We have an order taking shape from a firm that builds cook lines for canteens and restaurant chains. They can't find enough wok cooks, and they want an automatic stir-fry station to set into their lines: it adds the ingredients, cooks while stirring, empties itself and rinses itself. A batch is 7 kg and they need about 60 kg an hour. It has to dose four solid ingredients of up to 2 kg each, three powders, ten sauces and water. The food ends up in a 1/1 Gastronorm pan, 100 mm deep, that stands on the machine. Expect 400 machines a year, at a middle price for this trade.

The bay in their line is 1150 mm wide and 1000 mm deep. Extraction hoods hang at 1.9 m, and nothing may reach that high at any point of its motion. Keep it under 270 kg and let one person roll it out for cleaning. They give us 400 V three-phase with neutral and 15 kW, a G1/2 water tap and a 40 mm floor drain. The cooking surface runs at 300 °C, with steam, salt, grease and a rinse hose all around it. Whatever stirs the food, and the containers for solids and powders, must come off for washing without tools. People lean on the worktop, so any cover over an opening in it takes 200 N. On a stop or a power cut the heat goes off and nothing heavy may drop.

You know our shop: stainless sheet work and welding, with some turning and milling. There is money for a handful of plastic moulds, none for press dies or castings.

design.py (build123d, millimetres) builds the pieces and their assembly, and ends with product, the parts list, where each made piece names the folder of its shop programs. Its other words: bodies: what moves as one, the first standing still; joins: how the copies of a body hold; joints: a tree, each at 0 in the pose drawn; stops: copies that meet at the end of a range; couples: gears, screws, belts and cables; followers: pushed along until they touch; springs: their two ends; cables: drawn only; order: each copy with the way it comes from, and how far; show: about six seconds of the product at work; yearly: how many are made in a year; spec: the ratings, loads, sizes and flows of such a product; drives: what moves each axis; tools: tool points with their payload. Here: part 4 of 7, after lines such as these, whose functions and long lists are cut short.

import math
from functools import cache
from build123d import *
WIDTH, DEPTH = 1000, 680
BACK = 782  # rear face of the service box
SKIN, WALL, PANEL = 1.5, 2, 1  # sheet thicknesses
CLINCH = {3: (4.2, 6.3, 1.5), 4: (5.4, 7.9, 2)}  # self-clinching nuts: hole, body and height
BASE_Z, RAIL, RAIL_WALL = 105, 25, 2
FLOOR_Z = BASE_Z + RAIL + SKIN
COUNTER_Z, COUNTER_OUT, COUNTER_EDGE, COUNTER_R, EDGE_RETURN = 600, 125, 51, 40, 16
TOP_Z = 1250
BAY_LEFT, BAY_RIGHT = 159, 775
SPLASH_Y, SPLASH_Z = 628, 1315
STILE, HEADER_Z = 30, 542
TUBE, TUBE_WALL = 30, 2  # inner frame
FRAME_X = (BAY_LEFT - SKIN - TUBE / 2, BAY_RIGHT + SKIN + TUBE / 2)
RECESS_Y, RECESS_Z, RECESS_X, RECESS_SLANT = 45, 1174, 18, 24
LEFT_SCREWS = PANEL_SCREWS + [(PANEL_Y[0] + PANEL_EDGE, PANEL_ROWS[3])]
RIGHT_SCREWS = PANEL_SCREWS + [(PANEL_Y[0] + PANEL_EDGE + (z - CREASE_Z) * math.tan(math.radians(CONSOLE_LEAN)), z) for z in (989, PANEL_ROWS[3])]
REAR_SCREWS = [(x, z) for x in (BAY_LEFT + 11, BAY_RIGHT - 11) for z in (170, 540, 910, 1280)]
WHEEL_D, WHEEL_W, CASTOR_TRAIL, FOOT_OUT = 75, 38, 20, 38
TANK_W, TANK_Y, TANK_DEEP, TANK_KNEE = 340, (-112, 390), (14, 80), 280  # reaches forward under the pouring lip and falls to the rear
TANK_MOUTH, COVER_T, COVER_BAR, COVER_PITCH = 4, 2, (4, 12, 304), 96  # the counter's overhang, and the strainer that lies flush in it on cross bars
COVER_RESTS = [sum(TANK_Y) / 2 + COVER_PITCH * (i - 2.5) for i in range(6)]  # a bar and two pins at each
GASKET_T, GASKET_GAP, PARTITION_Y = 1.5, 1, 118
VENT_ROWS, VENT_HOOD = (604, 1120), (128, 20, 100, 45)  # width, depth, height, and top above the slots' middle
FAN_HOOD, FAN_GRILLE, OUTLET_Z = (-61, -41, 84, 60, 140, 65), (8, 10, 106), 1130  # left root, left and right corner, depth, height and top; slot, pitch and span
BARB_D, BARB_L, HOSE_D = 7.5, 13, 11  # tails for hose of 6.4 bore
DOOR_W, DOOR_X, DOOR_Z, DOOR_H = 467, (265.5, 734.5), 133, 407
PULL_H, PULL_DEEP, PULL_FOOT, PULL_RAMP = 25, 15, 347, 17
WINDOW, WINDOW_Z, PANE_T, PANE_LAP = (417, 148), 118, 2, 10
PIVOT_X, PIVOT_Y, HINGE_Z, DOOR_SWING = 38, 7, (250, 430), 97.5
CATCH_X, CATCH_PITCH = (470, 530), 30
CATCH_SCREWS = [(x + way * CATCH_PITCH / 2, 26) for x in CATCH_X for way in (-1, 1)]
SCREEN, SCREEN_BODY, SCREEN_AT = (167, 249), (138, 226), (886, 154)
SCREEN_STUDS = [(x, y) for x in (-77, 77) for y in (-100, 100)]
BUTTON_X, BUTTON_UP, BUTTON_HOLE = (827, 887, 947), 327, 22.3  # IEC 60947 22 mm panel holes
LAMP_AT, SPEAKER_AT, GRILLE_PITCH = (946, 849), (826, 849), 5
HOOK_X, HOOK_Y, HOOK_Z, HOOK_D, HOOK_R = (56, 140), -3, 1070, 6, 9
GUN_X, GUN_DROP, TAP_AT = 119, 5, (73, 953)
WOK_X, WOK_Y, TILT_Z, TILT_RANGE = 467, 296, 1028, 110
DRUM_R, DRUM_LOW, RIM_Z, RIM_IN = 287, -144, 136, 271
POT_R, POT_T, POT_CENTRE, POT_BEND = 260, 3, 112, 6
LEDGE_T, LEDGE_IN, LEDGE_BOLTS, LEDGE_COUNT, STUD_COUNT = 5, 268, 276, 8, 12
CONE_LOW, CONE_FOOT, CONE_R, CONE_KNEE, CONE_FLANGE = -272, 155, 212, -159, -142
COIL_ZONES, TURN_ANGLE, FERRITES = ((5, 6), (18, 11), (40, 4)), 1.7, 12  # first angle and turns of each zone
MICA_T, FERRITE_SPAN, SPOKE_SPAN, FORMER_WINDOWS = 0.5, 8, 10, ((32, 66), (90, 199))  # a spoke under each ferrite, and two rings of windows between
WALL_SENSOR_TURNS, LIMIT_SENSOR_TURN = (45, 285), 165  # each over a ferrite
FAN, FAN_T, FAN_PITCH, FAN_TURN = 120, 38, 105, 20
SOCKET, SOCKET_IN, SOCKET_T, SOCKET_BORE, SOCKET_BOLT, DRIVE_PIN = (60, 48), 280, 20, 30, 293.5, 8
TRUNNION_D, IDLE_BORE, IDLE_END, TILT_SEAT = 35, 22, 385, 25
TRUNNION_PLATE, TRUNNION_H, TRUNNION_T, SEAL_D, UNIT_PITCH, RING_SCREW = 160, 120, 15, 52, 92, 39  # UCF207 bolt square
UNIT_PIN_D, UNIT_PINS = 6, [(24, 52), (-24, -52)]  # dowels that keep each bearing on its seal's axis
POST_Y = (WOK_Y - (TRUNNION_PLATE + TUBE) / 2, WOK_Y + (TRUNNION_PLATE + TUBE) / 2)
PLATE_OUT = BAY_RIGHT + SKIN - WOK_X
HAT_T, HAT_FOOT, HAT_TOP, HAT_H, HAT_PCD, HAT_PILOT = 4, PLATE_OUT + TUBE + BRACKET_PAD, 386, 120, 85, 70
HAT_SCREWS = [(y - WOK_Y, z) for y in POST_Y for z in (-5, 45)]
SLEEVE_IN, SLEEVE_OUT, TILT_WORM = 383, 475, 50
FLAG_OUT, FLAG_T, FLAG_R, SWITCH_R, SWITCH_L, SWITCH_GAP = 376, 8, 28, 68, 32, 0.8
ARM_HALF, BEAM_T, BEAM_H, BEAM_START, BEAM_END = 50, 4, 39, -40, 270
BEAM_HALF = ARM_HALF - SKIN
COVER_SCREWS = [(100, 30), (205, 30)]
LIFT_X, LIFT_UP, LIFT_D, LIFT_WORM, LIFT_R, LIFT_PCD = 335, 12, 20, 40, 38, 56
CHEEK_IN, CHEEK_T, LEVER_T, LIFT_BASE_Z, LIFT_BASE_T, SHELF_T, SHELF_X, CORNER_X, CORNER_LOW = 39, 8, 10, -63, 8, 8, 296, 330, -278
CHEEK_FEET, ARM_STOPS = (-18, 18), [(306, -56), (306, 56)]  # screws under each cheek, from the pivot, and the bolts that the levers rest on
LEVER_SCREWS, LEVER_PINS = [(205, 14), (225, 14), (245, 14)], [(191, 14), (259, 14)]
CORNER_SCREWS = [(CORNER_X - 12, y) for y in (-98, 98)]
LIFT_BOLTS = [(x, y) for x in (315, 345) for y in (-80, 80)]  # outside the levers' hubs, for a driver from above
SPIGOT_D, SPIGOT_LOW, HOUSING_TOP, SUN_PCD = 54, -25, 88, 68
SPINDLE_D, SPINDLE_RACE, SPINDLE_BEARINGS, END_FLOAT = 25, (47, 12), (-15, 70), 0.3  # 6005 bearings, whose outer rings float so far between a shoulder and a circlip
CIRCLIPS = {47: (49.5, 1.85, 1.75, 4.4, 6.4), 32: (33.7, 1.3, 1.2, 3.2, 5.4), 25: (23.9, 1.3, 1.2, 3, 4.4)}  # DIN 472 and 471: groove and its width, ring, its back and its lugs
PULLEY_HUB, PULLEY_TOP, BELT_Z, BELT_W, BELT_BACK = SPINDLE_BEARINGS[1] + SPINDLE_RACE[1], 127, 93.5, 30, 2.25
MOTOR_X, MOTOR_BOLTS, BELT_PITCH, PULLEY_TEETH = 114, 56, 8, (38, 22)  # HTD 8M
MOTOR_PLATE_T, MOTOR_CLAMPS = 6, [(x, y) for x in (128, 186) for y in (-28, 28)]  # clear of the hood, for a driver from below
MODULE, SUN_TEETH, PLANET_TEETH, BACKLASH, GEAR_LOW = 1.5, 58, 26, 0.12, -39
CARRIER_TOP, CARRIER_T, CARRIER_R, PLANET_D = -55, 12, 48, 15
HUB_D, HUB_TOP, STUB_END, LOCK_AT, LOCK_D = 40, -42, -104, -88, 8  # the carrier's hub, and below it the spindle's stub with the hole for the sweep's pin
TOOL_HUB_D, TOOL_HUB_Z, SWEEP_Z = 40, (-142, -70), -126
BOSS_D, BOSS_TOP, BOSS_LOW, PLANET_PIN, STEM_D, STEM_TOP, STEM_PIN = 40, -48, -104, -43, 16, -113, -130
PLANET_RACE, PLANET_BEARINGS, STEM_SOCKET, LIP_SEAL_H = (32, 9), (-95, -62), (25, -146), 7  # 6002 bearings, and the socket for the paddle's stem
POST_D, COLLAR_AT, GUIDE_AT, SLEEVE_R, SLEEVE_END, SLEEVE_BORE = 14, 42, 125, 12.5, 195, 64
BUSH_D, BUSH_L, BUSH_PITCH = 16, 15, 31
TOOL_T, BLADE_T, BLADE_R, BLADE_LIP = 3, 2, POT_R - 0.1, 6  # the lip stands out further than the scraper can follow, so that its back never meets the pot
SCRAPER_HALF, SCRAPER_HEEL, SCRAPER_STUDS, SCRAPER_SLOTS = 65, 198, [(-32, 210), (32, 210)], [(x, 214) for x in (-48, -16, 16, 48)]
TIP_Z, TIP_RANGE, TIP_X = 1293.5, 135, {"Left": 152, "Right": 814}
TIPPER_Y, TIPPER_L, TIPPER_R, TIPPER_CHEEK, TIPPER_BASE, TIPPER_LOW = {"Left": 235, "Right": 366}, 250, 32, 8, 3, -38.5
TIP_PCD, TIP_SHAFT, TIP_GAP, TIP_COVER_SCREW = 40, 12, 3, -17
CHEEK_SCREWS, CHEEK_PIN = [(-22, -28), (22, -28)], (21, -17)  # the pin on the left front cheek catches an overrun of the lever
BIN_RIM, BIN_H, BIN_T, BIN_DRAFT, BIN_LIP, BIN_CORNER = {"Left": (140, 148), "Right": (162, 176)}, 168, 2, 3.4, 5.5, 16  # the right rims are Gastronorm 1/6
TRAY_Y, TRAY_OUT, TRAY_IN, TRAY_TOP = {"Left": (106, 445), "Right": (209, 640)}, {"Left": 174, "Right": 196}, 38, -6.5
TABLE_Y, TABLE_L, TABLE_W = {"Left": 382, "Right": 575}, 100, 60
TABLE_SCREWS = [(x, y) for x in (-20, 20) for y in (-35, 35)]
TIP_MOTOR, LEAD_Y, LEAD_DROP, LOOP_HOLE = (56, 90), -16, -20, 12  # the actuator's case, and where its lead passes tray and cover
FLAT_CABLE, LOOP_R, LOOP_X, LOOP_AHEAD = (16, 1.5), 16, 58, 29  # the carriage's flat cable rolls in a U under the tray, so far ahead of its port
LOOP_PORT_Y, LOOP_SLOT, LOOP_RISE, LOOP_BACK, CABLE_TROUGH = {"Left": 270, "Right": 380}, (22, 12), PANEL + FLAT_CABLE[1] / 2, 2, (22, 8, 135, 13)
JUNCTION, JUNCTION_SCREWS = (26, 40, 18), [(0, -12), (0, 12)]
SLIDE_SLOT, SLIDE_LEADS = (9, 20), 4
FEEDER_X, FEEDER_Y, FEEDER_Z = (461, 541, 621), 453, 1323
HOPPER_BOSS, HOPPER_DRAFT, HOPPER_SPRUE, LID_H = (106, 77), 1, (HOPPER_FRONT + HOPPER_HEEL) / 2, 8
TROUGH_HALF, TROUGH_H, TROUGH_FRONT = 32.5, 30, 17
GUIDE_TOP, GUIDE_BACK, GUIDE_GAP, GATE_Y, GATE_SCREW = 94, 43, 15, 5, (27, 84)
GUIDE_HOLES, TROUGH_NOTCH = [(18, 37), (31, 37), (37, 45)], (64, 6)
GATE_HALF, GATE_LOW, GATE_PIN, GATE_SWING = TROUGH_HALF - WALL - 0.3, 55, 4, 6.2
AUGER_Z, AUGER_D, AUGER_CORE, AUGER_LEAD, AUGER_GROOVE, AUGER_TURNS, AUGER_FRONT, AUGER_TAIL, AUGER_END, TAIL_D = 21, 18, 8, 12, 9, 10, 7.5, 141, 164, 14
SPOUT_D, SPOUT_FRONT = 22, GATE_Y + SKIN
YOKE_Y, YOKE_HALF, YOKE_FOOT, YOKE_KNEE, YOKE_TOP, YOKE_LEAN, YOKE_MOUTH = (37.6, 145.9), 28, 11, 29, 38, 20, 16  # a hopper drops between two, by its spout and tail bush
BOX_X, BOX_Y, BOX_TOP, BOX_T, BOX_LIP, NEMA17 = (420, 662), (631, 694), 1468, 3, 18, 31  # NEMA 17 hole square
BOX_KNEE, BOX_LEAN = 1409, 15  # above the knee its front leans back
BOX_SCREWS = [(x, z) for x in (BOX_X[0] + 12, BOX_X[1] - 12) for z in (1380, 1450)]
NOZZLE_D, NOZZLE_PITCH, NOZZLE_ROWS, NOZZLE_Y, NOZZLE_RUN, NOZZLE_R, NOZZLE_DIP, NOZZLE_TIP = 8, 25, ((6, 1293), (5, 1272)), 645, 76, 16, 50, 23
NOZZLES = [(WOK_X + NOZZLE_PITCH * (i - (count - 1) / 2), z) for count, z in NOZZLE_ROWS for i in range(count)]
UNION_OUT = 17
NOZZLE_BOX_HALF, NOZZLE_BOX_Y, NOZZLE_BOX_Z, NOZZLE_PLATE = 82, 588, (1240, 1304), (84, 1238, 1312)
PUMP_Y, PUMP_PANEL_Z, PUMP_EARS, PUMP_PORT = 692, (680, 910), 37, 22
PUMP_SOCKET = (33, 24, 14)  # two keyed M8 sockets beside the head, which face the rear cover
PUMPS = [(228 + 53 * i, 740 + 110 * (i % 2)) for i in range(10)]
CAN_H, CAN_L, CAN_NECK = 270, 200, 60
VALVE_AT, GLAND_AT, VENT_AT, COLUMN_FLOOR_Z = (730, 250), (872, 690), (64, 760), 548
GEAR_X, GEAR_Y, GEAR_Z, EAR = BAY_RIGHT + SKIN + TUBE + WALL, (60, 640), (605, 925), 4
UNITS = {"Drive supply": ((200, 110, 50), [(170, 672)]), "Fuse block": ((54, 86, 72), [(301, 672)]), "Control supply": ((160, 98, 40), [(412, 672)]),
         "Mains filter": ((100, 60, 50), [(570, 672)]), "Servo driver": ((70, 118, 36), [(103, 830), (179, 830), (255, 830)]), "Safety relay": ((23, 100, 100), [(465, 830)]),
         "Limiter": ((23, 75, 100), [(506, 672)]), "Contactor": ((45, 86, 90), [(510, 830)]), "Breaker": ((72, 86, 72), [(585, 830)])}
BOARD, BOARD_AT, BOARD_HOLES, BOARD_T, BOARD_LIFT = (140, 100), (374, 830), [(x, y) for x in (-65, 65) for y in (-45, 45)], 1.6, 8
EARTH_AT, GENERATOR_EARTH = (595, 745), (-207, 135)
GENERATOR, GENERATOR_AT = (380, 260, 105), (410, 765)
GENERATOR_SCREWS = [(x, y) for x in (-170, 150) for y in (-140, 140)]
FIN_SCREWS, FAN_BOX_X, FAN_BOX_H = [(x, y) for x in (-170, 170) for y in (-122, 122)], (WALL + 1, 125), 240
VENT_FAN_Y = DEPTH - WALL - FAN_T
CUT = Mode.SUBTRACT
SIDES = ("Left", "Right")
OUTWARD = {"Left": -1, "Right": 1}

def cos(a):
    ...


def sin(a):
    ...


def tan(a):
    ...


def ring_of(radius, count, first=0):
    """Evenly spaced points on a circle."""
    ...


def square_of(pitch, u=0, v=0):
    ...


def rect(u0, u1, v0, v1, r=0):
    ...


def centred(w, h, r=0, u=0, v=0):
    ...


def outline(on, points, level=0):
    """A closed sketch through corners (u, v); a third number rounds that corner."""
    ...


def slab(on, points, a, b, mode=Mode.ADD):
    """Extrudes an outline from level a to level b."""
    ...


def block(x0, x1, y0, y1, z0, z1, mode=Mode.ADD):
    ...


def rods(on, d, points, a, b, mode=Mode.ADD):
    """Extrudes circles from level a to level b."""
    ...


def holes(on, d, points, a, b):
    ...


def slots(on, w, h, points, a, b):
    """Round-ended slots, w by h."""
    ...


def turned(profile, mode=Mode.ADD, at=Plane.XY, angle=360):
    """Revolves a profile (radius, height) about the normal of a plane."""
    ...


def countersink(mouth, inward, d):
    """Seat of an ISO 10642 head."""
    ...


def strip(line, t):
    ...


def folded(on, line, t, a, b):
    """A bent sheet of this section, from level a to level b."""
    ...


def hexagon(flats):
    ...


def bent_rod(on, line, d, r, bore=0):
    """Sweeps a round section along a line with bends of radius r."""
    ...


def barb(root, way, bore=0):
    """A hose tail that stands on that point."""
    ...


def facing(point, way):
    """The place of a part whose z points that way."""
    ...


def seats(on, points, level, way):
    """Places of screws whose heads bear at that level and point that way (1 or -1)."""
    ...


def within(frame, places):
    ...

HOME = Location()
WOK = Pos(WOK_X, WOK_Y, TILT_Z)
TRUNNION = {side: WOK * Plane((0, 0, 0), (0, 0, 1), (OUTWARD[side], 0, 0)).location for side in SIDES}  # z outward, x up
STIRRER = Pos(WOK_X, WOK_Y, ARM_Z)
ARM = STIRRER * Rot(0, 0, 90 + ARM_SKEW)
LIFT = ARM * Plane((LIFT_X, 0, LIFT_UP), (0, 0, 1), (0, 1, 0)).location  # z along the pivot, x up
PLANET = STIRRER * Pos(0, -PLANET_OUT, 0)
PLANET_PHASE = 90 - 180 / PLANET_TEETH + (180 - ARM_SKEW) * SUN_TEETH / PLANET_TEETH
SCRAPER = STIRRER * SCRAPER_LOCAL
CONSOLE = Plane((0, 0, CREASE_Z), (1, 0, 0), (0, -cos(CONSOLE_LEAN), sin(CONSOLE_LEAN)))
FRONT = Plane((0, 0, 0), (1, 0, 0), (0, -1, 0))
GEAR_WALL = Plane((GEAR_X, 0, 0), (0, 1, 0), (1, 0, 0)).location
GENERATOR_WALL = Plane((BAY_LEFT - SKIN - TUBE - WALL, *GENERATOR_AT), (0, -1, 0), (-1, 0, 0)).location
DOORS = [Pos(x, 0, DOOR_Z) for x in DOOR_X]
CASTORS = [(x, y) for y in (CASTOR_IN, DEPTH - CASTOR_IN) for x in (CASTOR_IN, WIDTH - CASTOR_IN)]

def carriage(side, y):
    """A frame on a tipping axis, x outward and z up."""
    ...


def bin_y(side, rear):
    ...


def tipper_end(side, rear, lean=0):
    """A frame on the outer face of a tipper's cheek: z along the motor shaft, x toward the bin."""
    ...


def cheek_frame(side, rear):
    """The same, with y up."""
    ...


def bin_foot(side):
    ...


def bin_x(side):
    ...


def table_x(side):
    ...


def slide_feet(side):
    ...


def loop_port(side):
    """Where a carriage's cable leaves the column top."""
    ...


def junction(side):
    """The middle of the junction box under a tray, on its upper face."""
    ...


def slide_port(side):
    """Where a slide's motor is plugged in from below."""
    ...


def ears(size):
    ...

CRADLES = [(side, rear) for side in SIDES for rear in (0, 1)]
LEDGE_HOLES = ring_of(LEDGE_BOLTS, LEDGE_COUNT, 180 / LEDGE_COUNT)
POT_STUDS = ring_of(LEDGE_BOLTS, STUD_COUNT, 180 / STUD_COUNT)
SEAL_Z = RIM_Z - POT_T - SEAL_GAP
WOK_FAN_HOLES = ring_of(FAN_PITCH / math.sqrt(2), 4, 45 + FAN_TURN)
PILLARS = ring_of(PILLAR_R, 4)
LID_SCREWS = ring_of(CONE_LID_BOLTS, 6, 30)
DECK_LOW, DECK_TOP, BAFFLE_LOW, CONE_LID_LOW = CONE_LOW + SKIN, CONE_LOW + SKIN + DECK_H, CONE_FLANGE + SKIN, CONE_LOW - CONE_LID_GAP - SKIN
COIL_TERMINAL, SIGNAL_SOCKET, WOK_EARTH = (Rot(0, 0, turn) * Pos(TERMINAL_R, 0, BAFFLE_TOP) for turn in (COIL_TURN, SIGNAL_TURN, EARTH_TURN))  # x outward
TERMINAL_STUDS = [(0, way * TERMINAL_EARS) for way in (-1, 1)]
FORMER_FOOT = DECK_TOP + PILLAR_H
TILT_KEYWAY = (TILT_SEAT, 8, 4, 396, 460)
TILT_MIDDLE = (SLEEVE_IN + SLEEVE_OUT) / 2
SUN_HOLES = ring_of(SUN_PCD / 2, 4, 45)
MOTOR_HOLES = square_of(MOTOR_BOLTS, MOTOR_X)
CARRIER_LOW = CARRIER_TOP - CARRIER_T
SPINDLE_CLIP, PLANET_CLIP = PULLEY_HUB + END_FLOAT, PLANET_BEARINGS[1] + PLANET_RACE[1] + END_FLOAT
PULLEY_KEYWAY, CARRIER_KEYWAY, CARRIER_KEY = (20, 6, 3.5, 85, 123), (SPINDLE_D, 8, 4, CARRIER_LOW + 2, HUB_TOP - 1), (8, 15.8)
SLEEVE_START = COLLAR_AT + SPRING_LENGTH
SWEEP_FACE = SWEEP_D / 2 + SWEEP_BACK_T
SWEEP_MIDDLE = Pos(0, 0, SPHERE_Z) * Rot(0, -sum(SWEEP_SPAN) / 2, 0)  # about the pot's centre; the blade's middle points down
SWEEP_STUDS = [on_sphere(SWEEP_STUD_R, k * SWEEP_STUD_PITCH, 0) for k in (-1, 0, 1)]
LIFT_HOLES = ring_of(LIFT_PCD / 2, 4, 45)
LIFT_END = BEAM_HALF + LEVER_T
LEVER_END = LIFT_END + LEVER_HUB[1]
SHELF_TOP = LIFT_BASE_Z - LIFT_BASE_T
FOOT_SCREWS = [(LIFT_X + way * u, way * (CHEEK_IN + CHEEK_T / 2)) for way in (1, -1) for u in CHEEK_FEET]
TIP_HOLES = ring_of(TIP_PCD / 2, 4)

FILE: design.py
@cache
def make_hopper_tray():
    rear, (notch, size) = BOX_Y[0] - FEEDER_Y, TROUGH_NOTCH
    with BuildPart() as p:
        folded("Y", [(-TROUGH_HALF, TROUGH_H), (-TROUGH_HALF, 0), (TROUGH_HALF, 0), (TROUGH_HALF, TROUGH_H)], SKIN, TROUGH_FRONT, rear)
        slab("X", [(TROUGH_FRONT, 0), (rear, 0), (rear, TROUGH_H, 4), (TROUGH_FRONT, TROUGH_H, 4)], -TROUGH_HALF, TROUGH_HALF, Mode.INTERSECT)
        for way in (-1, 1):
            block(way * (TROUGH_HALF - size), way * TROUGH_HALF, notch - size / 2, notch + size / 2, 0, size, CUT)
        holes("Z", 8, [(0, HOPPER_SPRUE)], 0, SKIN)  # drains the tray and clears the hopper's sprue mark
    return p.part


@cache
def make_hopper_yoke():  # the hopper lies toward -y; its top leans away and its notch flares, to lead the hopper in
    r = SPOUT_D / 2 + 0.15
    with BuildPart() as p:
        folded("X", [((YOKE_TOP - YOKE_KNEE) * tan(YOKE_LEAN), YOKE_TOP), (0, YOKE_KNEE), (0, SKIN), (YOKE_FOOT, SKIN)], SKIN, -YOKE_HALF, YOKE_HALF)
        slab("Y", [(-YOKE_MOUTH, YOKE_TOP + 1), (-r, AUGER_Z + 3), (-r, AUGER_Z - r, r), (r, AUGER_Z - r, r), (r, AUGER_Z + 3), (YOKE_MOUTH, YOKE_TOP + 1)], -1, YOKE_FOOT, CUT)
    return p.part


def guide(way):
    out = way * TROUGH_HALF
    with BuildPart() as p:
        folded("Z", [(way * GUIDE_GAP, 0), (out, 0), (out, GUIDE_BACK)][::way], WALL, TROUGH_H, GUIDE_TOP)
        slab("Y", rect(way * GUIDE_GAP, way * (TROUGH_HALF - 2 * WALL - 1), 4, TROUGH_H + 4, 1), 0, WALL)
        slab("X", [(GUIDE_BACK, GUIDE_TOP - 15), (GUIDE_BACK, GUIDE_TOP), (GUIDE_BACK - 6, GUIDE_TOP)], out, 0, CUT)
        slab("Y", rect(way * GUIDE_GAP, 2 * out, 0, GUIDE_TOP, 2), 0, GUIDE_BACK, Mode.INTERSECT)
        holes("X", 3.4, GUIDE_HOLES, out, 0)
        for y, z in GUIDE_HOLES:
            countersink((out, y, z), (-way, 0, 0), 3)
        holes("X", GATE_PIN + 0.3, [GATE_SCREW], out, 0)
    return p.part


@cache
def make_left_guide():
    return guide(-1)


@cache
def make_right_guide():
    return guide(1)


@cache
def make_gate():  # its weight shuts the spout against steam, and the powder pushes it open
    half, rear = GATE_HALF, GATE_SCREW[0] + 6
    with BuildPart() as p:
        folded("Z", [(-half, rear), (-half, GATE_Y), (half, GATE_Y), (half, rear)], SKIN, GATE_LOW, GUIDE_TOP - 3)
        slab("Y", rect(1 - GUIDE_GAP, GUIDE_GAP - 1, 9, GATE_LOW + 5, 1), GATE_Y, GATE_Y + SKIN)
        holes("X", CLINCH[3][0], [GATE_SCREW], -half, half)
    return p.part


@cache
def make_gate_screw():  # its shoulder seats on the clinch nut and turns in the guide
    with BuildPart() as p:
        turned([(0, -4), (1.2, -4), (1.5, -3.7), (1.5, 0), (GATE_PIN / 2, 0), (GATE_PIN / 2, 3.2), (3, 3.2), (3, 4.7), (0, 4.7)])
        slab("Z", hexagon(2), 2.7, 4.7, CUT)
    return p.part


@cache
def make_tray_bracket():
    with BuildPart() as p:
        folded("X", [(TROUGH_FRONT + 20, 0), (TROUGH_FRONT, 0), (TROUGH_FRONT, -14)], SKIN, -31, 42)
        slab("Y", rect(-31, 8, -18, -10, 2), TROUGH_FRONT, TROUGH_FRONT + SKIN)
        folded("X", [(TROUGH_FRONT, -10), (TROUGH_FRONT, SKIN - 18), (TROUGH_FRONT - 7, SKIN - 18)], SKIN, 10, 42)  # the lip is short, to clear the tilting wok
        slots("Y", 22, 5.5, [(23, -9.5)], TROUGH_FRONT, TROUGH_FRONT + SKIN)
        holes("Y", 2.5, [(8, -9.5), (38, -9.5)], TROUGH_FRONT, TROUGH_FRONT + SKIN)
    return p.part


@cache
def make_feeder_box():
    (left, right), (front, rear), axis = BOX_X, BOX_Y, FEEDER_Z + AUGER_Z
    lean = lambda z: (front + SKIN + 0.3 + BOX_LEAN * (z - BOX_KNEE) / (BOX_TOP - BOX_KNEE), z)
    with BuildPart() as p:
        folded("Z", [(left + BOX_LIP, rear), (left, rear), (left, front), (right, front), (right, rear), (right - BOX_LIP, rear)], BOX_T, SPLASH_Z, BOX_TOP - 2 * SKIN)
        block(left, right, front, front + BOX_LEAN + 5, BOX_KNEE, BOX_TOP, CUT)
        for x in (left, right - BOX_T):
            slab("X", [(front + BOX_LEAN + 5, BOX_KNEE + BOX_T), lean(BOX_KNEE + BOX_T), lean(BOX_TOP - 2 * SKIN), (front + BOX_LEAN + 5, BOX_TOP - 2 * SKIN)], x, x + BOX_T)
        holes("Y", 22.3, [(x, axis) for x in FEEDER_X], front, front + BOX_T)
        holes("Y", 3.4, [q for x in FEEDER_X for q in square_of(NEMA17, x, axis)], front, front + BOX_T)
        holes("Y", 3, BOX_SCREWS, rear - BOX_T, rear)
    return p.part


@cache
def make_feeder_cover():
    with BuildPart() as p:
        folded("X", [(BOX_Y[1] + SKIN, SPLASH_Z), (BOX_Y[1] + SKIN, BOX_TOP), (BOX_Y[0] + BOX_LEAN, BOX_TOP), (BOX_Y[0], BOX_KNEE + 0.5)], SKIN, *BOX_X)
        holes("Y", 3.4, BOX_SCREWS, BOX_Y[1], BOX_Y[1] + SKIN)
    return p.part


# ---------------------------------------------------------------- nozzles, pumps and cans
NOZZLE_KNEE = NOZZLE_R * tan(NOZZLE_DIP / 2)
NOZZLE_LINE = [(0, 0), (-NOZZLE_RUN - NOZZLE_KNEE, 0), (-NOZZLE_RUN - NOZZLE_KNEE - (NOZZLE_KNEE + NOZZLE_TIP) * cos(NOZZLE_DIP), -(NOZZLE_KNEE + NOZZLE_TIP) * sin(NOZZLE_DIP))]


@cache
def make_nozzle():
    with BuildPart() as p:
        bent_rod("X", NOZZLE_LINE, NOZZLE_D, NOZZLE_R, NOZZLE_D - 2)
    return p.part


@cache
def make_nozzle_union():  # its check valve keeps the nozzle from dripping
    with BuildPart() as p:
        turned([(NOZZLE_D / 2 - 0.1, -13), (7.5, -13, 1), (7.5, UNION_OUT, 1), (2.5, UNION_OUT), (2.5, 0), (NOZZLE_D / 2 - 0.1, 0)])
        barb((0, 0, UNION_OUT), (0, 0, 1), 5)
    return p.part


@cache
def make_nozzle_plate():
    half, low, top = NOZZLE_PLATE
    with BuildPart() as p:
        slab("Y", rect(WOK_X - half, WOK_X + half, low, top, 4), SPLASH_Y - SKIN, SPLASH_Y)
        holes("Y", NOZZLE_D + 0.2, NOZZLES, SPLASH_Y - SKIN, SPLASH_Y)
    return p.part


@cache
def make_nozzle_block():
    (low, top), left, right, rear = NOZZLE_BOX_Z, WOK_X - NOZZLE_BOX_HALF, WOK_X + NOZZLE_BOX_HALF, SPLASH_Y - SKIN
    with BuildPart() as p:
        folded("X", [(rear - 0.3, top + 7), (NOZZLE_BOX_Y, top), (NOZZLE_BOX_Y, low), (rear, low)], SKIN, left + 2 * SKIN, right - 2 * SKIN)
        folded("Z", [(left, rear), (left, NOZZLE_BOX_Y), (right, NOZZLE_BOX_Y), (right, rear)], SKIN, low + 2 * SKIN, top - 2 * SKIN)
        holes("Y", NOZZLE_D + 0.2, NOZZLES, NOZZLE_BOX_Y, NOZZLE_BOX_Y + SKIN)
    return p.part


@cache
def make_pump_panel():
    with BuildPart() as p:
        slab("Y", rect(BAY_LEFT, BAY_RIGHT, *PUMP_PANEL_Z, 2), PUMP_Y - WALL, PUMP_Y)
        extrude([outline("Y", centred(58, 58, 4, x, z), PUMP_Y - WALL) for x, z in PUMPS], WALL, dir=(0, 1, 0), mode=CUT)
        holes("Y", CLINCH[4][0], [(x + way * PUMP_EARS, z) for x, z in PUMPS for way in (-1, 1)], PUMP_Y - WALL, PUMP_Y)
    return p.part


@cache
def make_pump():  # stepper, flange and head with its two ports
    with BuildPart() as p:
        slab("Z", centred(56, 56, 6), -54, 0)
        slab("Z", centred(2 * PUMP_EARS + 12, 64, 6), 0, EAR)
        rods("Z", 62, [(0, 0)], EAR, 38)
        rods("Y", BARB_D, [(0, PUMP_PORT)], -44, 44)
        rods("Z", 10, [(way * PUMP_SOCKET[0], PUMP_SOCKET[1]) for way in (-1, 1)], EAR, PUMP_SOCKET[2])
        holes("Z", 48, [(0, 0)], 9, 38)
        holes("Z", 8.1, [(0, 0)], -20, 9)
        holes("Z", 4.5, [(-PUMP_EARS, 0), (PUMP_EARS, 0)], 0, EAR)
    return p.part


@cache
def make_pump_rotor():
    with BuildPart() as p:
        rods("Z", 8, [(0, 0)], -19.9, 34)
        rods("Z", 38, [(0, 0)], 10, 13)
        rods("Z", 13, ring_of(14, 3), 13, 34)
    return p.part

@cache
def can(width):
    with BuildPart() as p:
        slab("X", [(-CAN_L / 2, 0, 8), (CAN_L / 2, 0, 8), (CAN_L / 2, CAN_H, 25), (-CAN_L / 2, CAN_H, 25)], -width / 2, width / 2)
        slab("Z", centred(width, CAN_L, width / 8), 0, CAN_H, Mode.INTERSECT)
        rods("Z", 46, [(0, CAN_NECK - 12)], CAN_H, CAN_H + 20)
        slab("X", [(1.5 - CAN_L / 2, 1.5, 8), (CAN_L / 2 - 1.5, 1.5, 8), (CAN_L / 2 - 1.5, CAN_H - 1.5, 25), (1.5 - CAN_L / 2, CAN_H - 1.5, 25)], width / 8 - width / 2, width / 2 - width / 8, CUT)
        holes("Z", 11, [(0, CAN_NECK - 12)], CAN_H - 3, CAN_H + 20)
    return p.part


@cache
def make_utensil_box():
    with BuildPart() as p:
        slab("Z", centred(140, 200, 5), 0, 80)
        slab("Z", centred(136, 196, 3), 2, 80, CUT)
    return p.part


@cache
def make_water_valve():  # z into the service box, x up
    with BuildPart() as p:
        rods("Z", 21, [(0, 0)], -22, 0)
        slab("Z", hexagon(30), 0, 80)
        slab("X", centred(32, 36, 5, 0, 58), 12, 52)
        rods("X", 12, [(0, 18)], 12, 40)
        rods("Z", 12, [(0, 0)], 80, 98)
        barb((40, 0, 18), (1, 0, 0))
        barb((0, 0, 98), (0, 0, 1))
    return p.part


# ---------------------------------------------------------------- switchgear
def unit_screws():
    return [(y + u, z + v) for size, places in UNITS.values() for y, z in places for u, v in ears(size)]


@cache
def make_gear_plate():
    with BuildPart() as p:
        slab("Z", rect(*GEAR_Y, *GEAR_Z, 3), -WALL, 0)
        holes("Z", CLINCH[4][0], unit_screws(), -WALL, 0)
        holes("Z", 4.2, [(BOARD_AT[0] + x, BOARD_AT[1] + y) for x, y in BOARD_HOLES], -WALL, 0)
    return p.part


@cache
def switchgear(name):
    """A cased unit with two screw ears and two rows of terminals."""
    w, h, deep = size = UNITS[name][0]
    with BuildPart() as p:
        slab("Z", centred(w, h, 2), 0, deep)
        slab("Z", centred(min(w, 20), h + 22, 3), 0, EAR)
        holes("Z", 4.5, ears(size), 0, EAR)
        for way in (-1, 1):
            block(-w / 2, w / 2, way * h / 2, way * (h / 2 - 12), deep * 0.7, deep, CUT)
            holes("Z", 5, [(10 * i, way * (h / 2 - 6)) for i in range(-int(w // 25), int(w // 25) + 1)], deep * 0.7 - 3, deep)
    return p.part


@cache
def make_earth_lug():
    with BuildPart() as p:
        slab("Z", [(-6, -6, 6), (18, -6), (18, 6), (-6, 6, 6)], 0, 3)
        rods("X", 7, [(0, 4)], 9, 20)
        holes("Z", 5.3, [(0, 0)], 0, 3)
    return p.part


@cache
def make_control_board():
    with BuildPart() as p:
        slab("Z", centred(*BOARD), 0, BOARD_T)
        holes("Z", 3.2, BOARD_HOLES, 0, BOARD_T)
    return p.part


@cache
def make_generator_plate():
    with BuildPart() as p:
        slab("Z", centred(450, 315, 3), -WALL, 0)
        holes("Z", CLINCH[4][0], GENERATOR_SCREWS, -WALL, 0)
    return p.part


@cache
def make_generator():
    w, h, deep = GENERATOR
    with BuildPart() as p:
        slab("Z", centred(w, h + 36, 4), 0, EAR)
        slab("Z", centred(w, h, 4), EAR, deep)
        extrude([outline("X", rect(y - 4, y + 4, deep - 35, deep), -w / 2) for y in range(-110, 111, 11)], w, dir=(1, 0, 0), mode=CUT)
        holes("Z", 4.5, GENERATOR_SCREWS, 0, EAR)
        holes("Z", 4, FIN_SCREWS, deep - 10, deep)
    return p.part


@cache
def make_fin_cover():  # makes ducts of the heat sink's slots; its flange shuts the fan box beside the generator
    w, h, deep = GENERATOR
    with BuildPart() as p:
        folded("Y", [(-w / 2, GENERATOR_WALL.position.X - FAN_BOX_X[0]), (-w / 2, deep), (w / 2, deep)], PANEL, -h / 2, h / 2)
        holes("Z", 4.5, FIN_SCREWS, deep, deep + PANEL)
    return p.part


@cache
def make_fan_box():  # spreads the fan's air over the ends of the slots; origin on the fan's face, at its height
    (left, right), half, mouth = FAN_BOX_X, FAN_BOX_H / 2, GENERATOR_AT[0] + GENERATOR[0] / 2 + 0.5 - VENT_FAN_Y
    with BuildPart() as p:
        folded("Z", [(right, mouth), (right, 0), (left, 0), (left, mouth)], PANEL, 2 * PANEL - half, half - 2 * PANEL)
        folded("X", [(mouth, -half), (0, -half), (0, half), (mouth, half)], PANEL, left + 2 * PANEL, right - 2 * PANEL)
        holes("Y", FAN - 6, [(VENT_AT[0], 0)], -PANEL, 0)
        holes("Y", 4.5, square_of(FAN_PITCH, VENT_AT[0]), -PANEL, 0)
    return p.part


@cache
def grommet(w, h, t):
    """A rubber grommet for a round-ended hole, w by h, in a sheet t thick."""
    with BuildPart() as p:
        for grow, z0, z1 in ((4, -1.5, 0), (0, 0, t), (4, t, t + 1.5)):
            slab("Z", centred(w + grow, h + grow, (w + grow) / 2), z0, z1)
        slots("Z", w - 7, h - 7, [(0, 0)], -2, t + 2)
    return p.part


@cache
def make_loop_grommet():  # closes on the flat cable all round, and leads it out level
    (w, h), (wide, thick), level = LOOP_SLOT, FLAT_CABLE, SKIN + LOOP_RISE
    with BuildPart() as p:
        for grow, z0, z1 in ((4, -1.5, 0), (0, 0, SKIN), (4, SKIN, level + 3)):
            slab("Z", centred(w + grow, h + grow, (h + grow) / 2), z0, z1)
        slab("X", strip([(LOOP_BACK + thick / 2, -10), (LOOP_BACK + thick / 2, level + thick / 2, 2.6 * thick), (-h, level + thick / 2)], thick), -wide / 2, wide / 2, CUT)
    return p.part


@cache
def make_slide_grommet():  # closes on both leads under the slide's motor
    w, h = SLIDE_SLOT
    with BuildPart() as p:
        for grow, z0, z1 in ((6, -3, 0), (0, 0, SKIN)):
            slab("Z", centred(w + grow, h + grow, (w + grow) / 2), z0, z1)
        for d, way in ((5, -1), (4, 1)):
            holes("Z", d, [(0, way * SLIDE_LEADS)], -3, SKIN)
    return p.part


@cache
def make_mains_gland():
    with BuildPart() as p:
        rods("Z", 32, [(0, 0)], -12, 0)
        slab("Z", hexagon(36), 0, 7)
        turned([(0, 7), (17, 7), (17, 26), (12, 32), (0, 32)])
        holes("Z", 20.2, [(0, 0)], -12, 32)
    return p.part


# ---------------------------------------------------------------- where each copy stands
HINGES = [Pos(x, PIVOT_Y, z) * Rot(0, turn, 0) for x, turn in ((PIVOT_X, 0), (WIDTH - PIVOT_X, 180)) for z in HINGE_Z]
GUN_AT, TAP_PLACE = Pos(GUN_X, HOOK_Y, HOOK_Z - GUN_DROP), Pos(TAP_AT[0], RECESS_Y, TAP_AT[1])
TILT_INPUT = TRUNNION["Right"] * Plane((-TILT_WORM, -80, TILT_MIDDLE), (-1, 0, 0), (0, -1, 0)).location
LIFT_INPUT = ARM * Pos(LIFT_X + LIFT_WORM, 0, LIFT_BASE_Z + 3) * Rot(180, 0, 0)
BRACKET_SEATS = [p for side, screws in (("Right", HAT_SCREWS), ("Left", HAT_SCREWS[2:])) for p in within(TRUNNION[side], seats("Z", [(z, y) for y, z in screws], HAT_FOOT + HAT_T, 1))]
LIFT_SIDES = [LIFT, LIFT * Rot(180, 0, 0)]
STIR_MOTOR = ARM * Pos(MOTOR_X, 0, 0)
PLANET_TURNED = PLANET * Rot(0, 0, PLANET_PHASE)
SHAFT_ENDS = [TRUNNION["Right"] * Pos(0, 0, SLEEVE_OUT), *(f * Pos(0, 0, LEVER_END) for f in LIFT_SIDES), *(f * Pos(0, 0, PULLEY_TOP) for f in (STIRRER, STIR_MOTOR))]
GUIDE = SCRAPER * Rot(0, 0, 90)  # the pin and its slot lie under the sleeve
TABLES = {side: Pos(table_x(side), TABLE_Y[side], TOP_Z) for side in SIDES}
BOARD_PLACE = GEAR_WALL * Pos(*BOARD_AT)
EARTHS = [GEAR_WALL * Pos(*EARTH_AT), GENERATOR_WALL * Pos(*GENERATOR_EARTH) * Rot(0, 0, 90), WOK * WOK_EARTH * Rot(0, 0, -90)]
TIPPERS = [carriage(side, TIPPER_Y[side] + TIPPER_L / 2) for side in SIDES]


def bin_stops(side):
    """One in front of the front bin, and one outside each bin."""
    w, l = bin_foot(side)
    front = Pos(TIP_X[side] + OUTWARD[side] * bin_x(side), bin_y(side, 0) - l / 2 - 2.5, TIP_Z + TRAY_TOP) * Rot(0, 0, 90)
    return [front] + [carriage(side, bin_y(side, rear)) * Pos(bin_x(side) + w / 2 + 2.5, 0, TRAY_TOP) * Rot(0, 0, 180) for rear in (0, 1)]


def on_gear_plate(name):
    return [GEAR_WALL * Pos(y, z) for y, z in UNITS[name][1]]


AT = {
    # frame
    "Long rail": [Pos(0, RAIL / 2, BASE_Z + RAIL / 2), Pos(WIDTH, DEPTH - RAIL / 2, BASE_Z + RAIL / 2) * Rot(0, 0, 180)],
    "Side rail": [Pos(RAIL / 2, DEPTH, BASE_Z + RAIL / 2) * Rot(0, 0, -90), Pos(WIDTH - RAIL / 2, 0, BASE_Z + RAIL / 2) * Rot(0, 0, 90)],
    "Cross rail": [Pos(x, RAIL, BASE_Z + RAIL / 2) * Rot(0, 0, 90) for x in (FRAME_X[0], WOK_X, FRAME_X[1])],
    "Castor pad": [Pos(x, y, BASE_Z) * Rot(0, 0, turn) for (x, y), turn in zip(CASTORS, (0, 90, -90, 180))],
    "Castor fork": [Pos(x, y, 0) for x, y in CASTORS],
    "Castor wheel": [facing((x, y + CASTOR_TRAIL, WHEEL_D / 2), (1, 0, 0)) for x, y in CASTORS],
    "Castor foot": [Pos(x, y - FOOT_OUT, 0) for x, y in CASTORS],
    "Castor nut": [Pos(x, y, BASE_Z) for x, y in CASTORS],
    "Floor": [HOME],
    "Upright": [Pos(x, SPLASH_Y - TUBE / 2, FLOOR_Z) * Rot(0, -90, 0) for x in FRAME_X],
    "Beam": [Pos(x, SKIN, COUNTER_Z - SKIN - TUBE / 2) * Rot(0, 0, 90) for x in FRAME_X],
    "Post": [Plane((x, y, COUNTER_Z), (0, 0, 1), (way, 0, 0)).location for x, way in zip(FRAME_X, (-1, 1)) for y in POST_Y],
    "Header": [HOME],
    "Counter": [HOME],
    "Counter edge": [HOME],
    "Residue tank": [Pos(WOK_X, 0, COUNTER_Z - SKIN)],
    "Tank side": [Pos(WOK_X + way * (TANK_W - PANEL) / 2, 0, COUNTER_Z - SKIN) for way in (-1, 1)],
    "Drain pipe": [Pos(WOK_X, 0, 0)],
    "Tank cover": [Pos(WOK_X, 0, COUNTER_Z)],
    "Cover bar": [Pos(WOK_X, y, COUNTER_Z - COVER_T - COVER_BAR[1] / 2) for y in COVER_RESTS],
    "Cover pin": [p for way in (-1, 1) for p in seats("X", [(y, COUNTER_Z - COVER_T - 3) for y in COVER_RESTS], WOK_X + way * (TANK_W / 2 - PANEL), -way)],
    # skins
    "Left frame": [HOME],
    "Right frame": [HOME],
    "Column floor": [HOME],
    "Generator floor": [HOME],
    "Vent hood": [Pos(GLAND_AT[0], DEPTH, z + VENT_HOOD[3]) for z in VENT_ROWS],
    "Fan hood": [Pos(VENT_AT[0], DEPTH, z + FAN_HOOD[-1]) for z in (VENT_AT[1], OUTLET_Z)],
    "Left wall": [HOME],
    "Right wall": [HOME],
    "Left cap": [HOME],
    "Recess": [HOME],
    "Partition": [HOME],
    "Console": [HOME],
    "Splash wall": [HOME],
    "Left gasket": [HOME],
    "Right gasket": [HOME],
    "Left panel": [Pos(-GASKET_GAP, 0, 0)],
    "Right panel": [Pos(GASKET_GAP, 0, 0)],
    "Panel screw": seats("X", LEFT_SCREWS, -GASKET_GAP - PANEL, -1) + seats("X", RIGHT_SCREWS, WIDTH + GASKET_GAP + PANEL, 1),
    "Left frame nut": seats("X", LEFT_SCREWS, WALL, 1),
    "Right frame nut": seats("X", RIGHT_SCREWS, WIDTH - WALL, -1),
    "Rear cover": [HOME],
    "Rear screw": seats("Y", REAR_SCREWS, BACK - SKIN + PANEL, 1),
    "Wall nut": seats("Y", REAR_SCREWS, BACK - 2 * SKIN, -1),
    # doors
    "Door": DOORS,
    "Door pull": [d * Pos(0, PULL_DEEP / 2, DOOR_H - PULL_H / 2) for d in DOORS],
    "Window": [d * Pos(0, PANEL, WINDOW_Z) for d in DOORS],
    "Hinge arm": HINGES,
    "Hinge leaf": HINGES,
    "Door catch": [Pos(x, 18, HEADER_Z) for x in CATCH_X],
    "Strike plate": [Pos(x, 18, HEADER_Z) for x in CATCH_X],
    "Catch screw": seats("Z", CATCH_SCREWS, HEADER_Z - 4, -1),
    "Header nut": seats("Z", CATCH_SCREWS, HEADER_Z + SKIN, 1),
    # console
    "Touch screen": [CONSOLE.location * Pos(*SCREEN_AT)],
    "Screen nut": seats(CONSOLE, [(SCREEN_AT[0] + x, SCREEN_AT[1] + y) for x, y in SCREEN_STUDS], -SKIN, -1),
    "Stop guard": [CONSOLE.location * Pos(BUTTON_X[0], BUTTON_UP)],
    "Stop button": [CONSOLE.location * Pos(BUTTON_X[0], BUTTON_UP, 2)],
    "Selector": [CONSOLE.location * Pos(BUTTON_X[1], BUTTON_UP)],
    "Push button": [CONSOLE.location * Pos(BUTTON_X[2], BUTTON_UP)],
    "Signal lamp": [FRONT.location * Pos(*LAMP_AT)],
    "Contact block": [CONSOLE.location * Pos(x, BUTTON_UP, -SKIN) for x in BUTTON_X] + [FRONT.location * Pos(*LAMP_AT, -SKIN)],
    "Speaker": [FRONT.location * Pos(*SPEAKER_AT, -SKIN)],
    # rinse gun
    "Hook": [Pos(0, 0, HOOK_Z)],
    "Gun body": [GUN_AT],
    "Gun lever": [GUN_AT],
    "Gun clip": [GUN_AT * Pos(0, 0, GUN_DROP)],
    "Gun ferrule": [GUN_AT * Pos(0, -22, -74)],
    "Gun nut": [GUN_AT * Pos(0, -22, -94)],
    "Gun tap": [TAP_PLACE],
    "Tap handle": [TAP_PLACE],
    "Tap hose nut": [TAP_PLACE * Pos(0, -28, -62)],
    "Tap nut": seats("Y", [TAP_AT], RECESS_Y + SKIN, 1),
    # wok
    "Drum": [WOK],
    "Support ring": [WOK],
    "Ledge": [WOK * Pos(0, 0, CONE_FLANGE + SKIN)],
    "Pot ledge": [WOK * Pos(0, 0, SEAL_Z - LEDGE_T)],
    "Socket": [TRUNNION["Left"] * Pos(0, 0, SOCKET_IN)],
    "Drive socket": [TRUNNION["Right"] * Pos(0, 0, SOCKET_IN)],
    "Pot": [WOK],
    "Pot stud": within(WOK, seats("Z", POT_STUDS, RIM_Z - POT_T, 1)),
    "Pot nut": within(WOK, seats("Z", POT_STUDS, SEAL_Z - LEDGE_T, -1)),
    "Rim seal": [WOK],
    "Rim ring": [WOK],
    "Blanket": [WOK],
    "Mica liner": [WOK],
    "Coil former": [WOK],
    "Inner winding": [WOK],
    "Middle winding": [WOK],
    "Outer winding": [WOK],
    "Ferrite": [WOK * Rot(0, 0, 360 * (i + 0.5) / FERRITES - FERRITE_SPAN / 2) for i in range(FERRITES)],
    "Pot sensor": [WOK],
    "Wall sensor": [WOK * Rot(0, 0, turn) for turn in WALL_SENSOR_TURNS],
    "Limit sensor": [WOK * Rot(0, 0, LIMIT_SENSOR_TURN)],
    "Former insert": within(WOK, seats("Z", PILLARS, FORMER_FOOT, -1)),
    "Pillar": within(WOK, seats("Z", PILLARS, DECK_TOP, 1)),
    "Pillar screw": within(WOK, seats("Z", PILLARS, DECK_TOP - SKIN, -1)),
    "Cone": [WOK],
    "Cone screw": within(WOK, seats("Z", LEDGE_HOLES, CONE_FLANGE, -1)),
    "Fan deck": [WOK],
    "Deck nut": within(WOK, seats("Z", LID_SCREWS, DECK_LOW + SKIN, 1)),
    "Vent baffle": [WOK],
    "Coil terminal": [WOK * COIL_TERMINAL],
    "Signal socket": [WOK * SIGNAL_SOCKET],
    "Signal plug": [WOK * SIGNAL_SOCKET],
    "Terminal stud": [p for f in (COIL_TERMINAL, SIGNAL_SOCKET) for p in within(WOK * f, seats("Z", TERMINAL_STUDS, 0, 1))],
    "Terminal nut": [p for f in (COIL_TERMINAL, SIGNAL_SOCKET) for p in within(WOK * f, seats("Z", TERMINAL_STUDS, EAR, 1))],
    "Cone lid": [WOK],
    "Lid spacer": within(WOK, seats("Z", LID_SCREWS, CONE_LOW, -1)),
    "Lid screw": within(WOK, seats("Z", LID_SCREWS, CONE_LID_LOW, -1)),
    "Fan": [WOK * Pos(0, 0, DECK_TOP) * Rot(0, 0, FAN_TURN), Plane((VENT_AT[0], DEPTH - WALL, VENT_AT[1]), (1, 0, 0), (0, -1, 0)).location],
    "Coil fan screw": within(WOK, seats("Z", WOK_FAN_HOLES, DECK_TOP - SKIN, -1)),
    "Coil fan nut": within(WOK, seats("Z", WOK_FAN_HOLES, DECK_TOP + FAN_T, 1)),
    # tilt axis
    "Trunnion plate": [TRUNNION[side] * Pos(0, 0, PLATE_OUT) for side in SIDES],
    "Bracket pad": [TRUNNION[side] * Pos(0, y - WOK_Y, HAT_FOOT) for side, y in (("Left", POST_Y[1]), ("Right", POST_Y[1]), ("Right", POST_Y[0]))],
    "Trunnion seal": [TRUNNION[side] * Pos(0, 0, PLATE_OUT) for side in SIDES],
    "Flange bearing": [TRUNNION[side] * Pos(0, 0, PLATE_OUT + TRUNNION_T) for side in SIDES],
    "Flange bearing ring": [TRUNNION[side] * Pos(0, 0, PLATE_OUT + TRUNNION_T) for side in SIDES],
    "Ring grub screw": [p for side in SIDES for p in within(TRUNNION[side], seats("X", [(0, PLATE_OUT + TRUNNION_T + RING_SCREW)], TRUNNION_D / 2 + 8, 1))],
    "Bearing bolt": [p for side in SIDES for p in within(TRUNNION[side], seats("Z", square_of(UNIT_PITCH), PLATE_OUT + TRUNNION_T + 16, 1))],
    "Bearing pin": [p for side in SIDES for p in within(TRUNNION[side], seats("Z", UNIT_PINS, PLATE_OUT + TRUNNION_T - 8, 1))],
    "Idle shaft": [TRUNNION["Left"]],
    "Lead bush": [p for z, way in ((SOCKET_IN, -1), (IDLE_END, 1)) for p in within(TRUNNION["Left"], seats("Z", [(0, 0)], z, way))],
    "Drive shaft": [TRUNNION["Right"]],
    "Idle lock screw": within(TRUNNION["Left"], seats("X", [(0, SOCKET_BOLT)], SOCKET_BORE / 2 + 9.98, 1)),
    "Drive pin": within(TRUNNION["Right"], seats("X", [(0, SOCKET_BOLT)], -SOCKET[1] / 2, 1)),
    "Tilt key": [TRUNNION["Right"] * Pos(TILT_SEAT / 2 - 4, 0, TILT_KEYWAY[3] + 4)],
    "Torque bracket": [TRUNNION["Right"]],
    "Bracket washer": BRACKET_SEATS,
    "Bracket screw": [p * Pos(0, 0, 3) for p in BRACKET_SEATS],
    "Tilt reducer": [TRUNNION["Right"]],
    "Tilt output": [TRUNNION["Right"]],
    "Tilt planetary": [TILT_INPUT],
    "Tilt servo": [TILT_INPUT],
    "Reducer screw": within(TRUNNION["Right"], seats("Z", ring_of(HAT_PCD / 2, 4, 45), HAT_TOP - HAT_T, -1)),
    "End washer": SHAFT_ENDS,
    "End screw": [p * Pos(0, 0, 3) for p in SHAFT_ENDS],
    "Tilt flag": [TRUNNION["Left"] * Pos(0, 0, FLAG_OUT)],
    "Flag screw": within(TRUNNION["Left"], seats("X", [(0, FLAG_OUT + FLAG_T / 2)], TRUNNION_D / 2 + 10, 1)),
    "Switch bracket": [TRUNNION["Left"] * Pos(0, 0, HAT_FOOT)],
    "Home switch": [TRUNNION["Left"] * Pos(0, SWITCH_R, FLAG_OUT - SWITCH_GAP)],
    "Switch nut": [p for z, way in ((0, -1), (HAT_T, 1)) for p in within(TRUNNION["Left"], seats("Z", [(0, SWITCH_R)], HAT_FOOT + z, way))],
    # lift axis
    "Corner shelf": [ARM],
    "Corner cover": [ARM],
    "Corner screw": within(ARM, seats("Z", CORNER_SCREWS, SHELF_TOP - SHELF_T - SKIN, -1)),
    "Lift base": [ARM],
    "Lift washer": within(ARM, seats("Z", LIFT_BOLTS, LIFT_BASE_Z, 1)),
    "Lift bolt": within(ARM, seats("Z", LIFT_BOLTS, LIFT_BASE_Z + 3, 1)),
    "Lift cheek": [f * Pos(0, 0, CHEEK_IN) for f in LIFT_SIDES],
    "Lift reducer": [LIFT],
    "Lift output": [LIFT],
    "Lift planetary": [LIFT_INPUT],
    "Lift servo": [LIFT_INPUT],
    "Lift cheek screw": [p for f in LIFT_SIDES for p in within(f, seats("Z", LIFT_HOLES, CHEEK_IN + CHEEK_T, 1))],
    "Foot screw": within(ARM, seats("Z", FOOT_SCREWS, SHELF_TOP, -1)),
    "Arm stop": within(ARM, seats("Z", ARM_STOPS, -5.3, 1)),
    "Stop nut": within(ARM, seats("Z", ARM_STOPS, LIFT_BASE_Z, 1)),
    "Lift shim": [f * Pos(0, 0, CHEEK_IN) for f in LIFT_SIDES],
    "Lift shaft": [LIFT],
    "Lift key": [LIFT * Pos(LIFT_D / 2 - 3.5, 0, -20)],
    "Lever key": [f * Pos(LIFT_D / 2 - 3.5, 0, BEAM_HALF + 0.3) for f in LIFT_SIDES],
    "Lift lever": [LIFT * Pos(0, 0, z) for z in (BEAM_HALF, -LIFT_END)],
    "Lever hub": [f * Pos(0, 0, LIFT_END) for f in LIFT_SIDES],
    "Lever screw": [p for way in (1, -1) for p in within(ARM, seats("Y", LEVER_SCREWS, way * LIFT_END, way))],
    "Lever nut": [ARM * Plane((x, way * (BEAM_HALF - BEAM_T), z), (1, 0, 0), (0, -way, 0)).location for way in (1, -1) for x, z in LEVER_SCREWS],
    "Lever pin": [p for way in (1, -1) for p in within(ARM, seats("Y", LEVER_PINS, way * (BEAM_HALF - BEAM_T), way))],
    # arm
    "Arm beam": [ARM],
    "Arm roof": [ARM],
    "Arm front": [ARM],
    "Arm back": [ARM],
    "Head shell": [ARM],
    "Head cap": [ARM],
    "Arm screw": [p for way in (1, -1) for p in within(ARM, seats("Y", COVER_SCREWS, way * ARM_HALF, way))],
    "Hood": [ARM],
    "Spindle housing": [ARM],
    "Sun gear": [ARM],
    "Sun screw": within(ARM, seats("Z", SUN_HOLES, GEAR_LOW, -1)),
    "Spindle bearing": [ARM * Pos(0, 0, z) for z in SPINDLE_BEARINGS],
    "Spindle bearing ring": [ARM * Pos(0, 0, z) for z in SPINDLE_BEARINGS],
    "Spindle circlip": [ARM * Pos(0, 0, SPINDLE_CLIP)],
    "Spindle sleeve": [ARM],
    "Spindle seal": [ARM * Pos(0, 0, SPIGOT_LOW)],
    "Stirrer gearhead": [STIR_MOTOR],
    "Stirrer motor": [STIR_MOTOR],
    "Stirrer output": [STIR_MOTOR],
    "Motor plate": [ARM],
    "Gearhead screw": within(ARM, seats("Z", MOTOR_HOLES, BEAM_T, -1)),

    "Motor washer": within(ARM, seats("Z", MOTOR_CLAMPS, 0, -1)),
    "Stirrer motor screw": within(ARM, seats("Z", MOTOR_CLAMPS, -1, -1)),
    "Spindle pulley": [STIRRER],
    "Motor pulley": [STIR_MOTOR],
    "Pulley key": [f * Pos(6.5, 0, PULLEY_KEYWAY[3] + 3) for f in (STIRRER, STIR_MOTOR)],
    "Belt": [ARM],
    # stirrer
    "Spindle": [STIRRER],
    "Spindle spacer": [STIRRER],
    "Carrier": [STIRRER],
    "Carrier hub": [STIRRER],
    "Carrier key": [STIRRER * Pos(SPINDLE_D / 2 - 4, 0, CARRIER_KEYWAY[3] + 4)],
    "Carrier circlip": [STIRRER * Pos(0, 0, CARRIER_LOW - CIRCLIPS[SPINDLE_D][1])],
    "Splash disc": [STIRRER],
    "Disc rim": [STIRRER * Pos(0, 0, CARRIER_TOP + SKIN)],
    "Gear seal": [STIRRER * Pos(0, 0, CARRIER_TOP + SKIN)],
    "Planet boss": [PLANET],
    "Planet bearing": [PLANET * Pos(0, 0, z) for z in PLANET_BEARINGS],
    "Planet bearing ring": [PLANET * Pos(0, 0, z) for z in PLANET_BEARINGS],
    "Planet spacer": [PLANET],
    "Planet sleeve": [PLANET],
    "Planet circlip": [PLANET * Pos(0, 0, PLANET_CLIP)],
    "Planet seal": [PLANET * Pos(0, 0, BOSS_LOW)],
    "Planet shaft": [PLANET_TURNED],
    "Planet gear": [PLANET_TURNED],
    "Planet pin": within(PLANET_TURNED, seats("X", [(0, PLANET_PIN)], -12, 1)),
    "Paddle stem": [PLANET_TURNED],
    "Paddle": [PLANET],
    "Stem pin": within(PLANET_TURNED, seats("X", [(0, STEM_PIN)], STEM_SOCKET[0] / 2, 1)),
    "Scraper post": [GUIDE],
    "Scraper spring": [SCRAPER * Pos(0, 0, COLLAR_AT)],
    "Scraper sleeve": [GUIDE],
    "Scraper bush": [SCRAPER * Pos(0, 0, SLEEVE_START + k * BUSH_PITCH) for k in (0, 1)],
    "Guide pin": [GUIDE * Plane((SLEEVE_R, 0, GUIDE_AT), (0, 1, 0), (1, 0, 0)).location],
    "Scraper back": [SCRAPER],
    "Scraper blade": [SCRAPER],
    "Tool hub": [STIRRER],
    "Tool pin": within(STIRRER, seats("Y", [(0, LOCK_AT)], TOOL_HUB_D / 2, 1)),
    "Sweep rod": [STIRRER],
    "Sweep back": [STIRRER * SWEEP_MIDDLE],
    "Sweep blade": [STIRRER * SWEEP_MIDDLE],
    "Blade stud": within(STIRRER * SWEEP_MIDDLE, seats("Y", SWEEP_STUDS, SWEEP_FACE, 1)) + within(SCRAPER, seats("Y", SCRAPER_STUDS, TOOL_T / 2, 1)),
    # bin carriages
    "Left slide": [TABLES["Left"]],
    "Right slide": [TABLES["Right"]],
    "Left table": [TABLES["Left"]],
    "Right table": [TABLES["Right"]],
    "Slide screw": [p for side in SIDES for p in within(TABLES[side], seats("Z", slide_feet(side), -SKIN, -1))],
    "Left tray": [Pos(table_x("Left"), 0, TIP_Z)],
    "Right tray": [Pos(table_x("Right"), 0, TIP_Z)],
    "Tray screw": [p for side in SIDES for p in within(TABLES[side], seats("Z", TABLE_SCREWS, TIP_Z + TRAY_TOP - TOP_Z, 1))],
    "Left safety edge": [Pos(table_x("Left"), TRAY_Y["Left"][0] + WALL / 2, TIP_Z + TIPPER_LOW)],
    "Right safety edge": [Pos(table_x("Right"), TRAY_Y["Right"][0] + WALL / 2, TIP_Z + TIPPER_LOW)],
    "Junction box": [junction(side) for side in SIDES],
    "Junction screw": [p for side in SIDES for p in within(junction(side), seats("Z", JUNCTION_SCREWS, WALL, 1))],
    "Bin stop": [p for side in SIDES for p in bin_stops(side)],
    "Tipper base": TIPPERS,
    "Glide strip": TIPPERS,
    "Tipper cover": TIPPERS,
    "Cover grommet": [p for f in TIPPERS for p in within(f, seats("X", [(LEAD_Y, LEAD_DROP)], TIPPER_R, 1))],
    "Tray grommet": [p for f in TIPPERS for p in within(f, seats("X", [(LEAD_Y, LEAD_DROP)], TRAY_IN, 1))],
    "Loop grommet": [Pos(*loop_port(side), TOP_Z - SKIN) for side in SIDES],
    "Cable trough": [Pos(*loop_port(side), TOP_Z) * Pos(0, -CABLE_TROUGH[3], 0) for side in SIDES],
    "Slide grommet": [Pos(*slide_port(side), TOP_Z - SKIN) for side in SIDES],
    "Tipper cheek": [cheek_frame(*c) for c in CRADLES],
    "Cheek pin": within(cheek_frame("Left", 0), seats("Z", [CHEEK_PIN], 0, 1)),
    "Tipper cheek screw": [p for c in CRADLES for p in within(cheek_frame(*c), seats("Z", CHEEK_SCREWS, 0, 1))],
    "Tipper nut": [p for c in CRADLES for p in within(cheek_frame(*c), seats("Z", CHEEK_SCREWS, -TIPPER_CHEEK - TIPPER_BASE, -1))],
    "Tipper cover screw": [p for f in TIPPERS for p in within(f, seats("X", [(way * (TIPPER_L - TIPPER_CHEEK) / 2, TIP_COVER_SCREW) for way in (-1, 1)], -TIPPER_R - SKIN, -1))],
    "Tipper motor": [cheek_frame(*c) * Pos(0, 0, -TIPPER_CHEEK) for c in CRADLES],
    "Tipper shaft": [tipper_end(*c, BIN_DRAFT) * Pos(0, 0, -TIPPER_CHEEK) for c in CRADLES],
    "Tipper motor screw": [p for c in CRADLES for p in within(cheek_frame(*c), seats("Z", TIP_HOLES, 0, 1))],
    "Lever bar": [tipper_end(side, 0, BIN_DRAFT) * Pos(0, 0, TIP_GAP) for side in SIDES],
    "Rear hub": [tipper_end(side, 1, BIN_DRAFT) * Pos(0, 0, TIP_GAP) for side in SIDES],
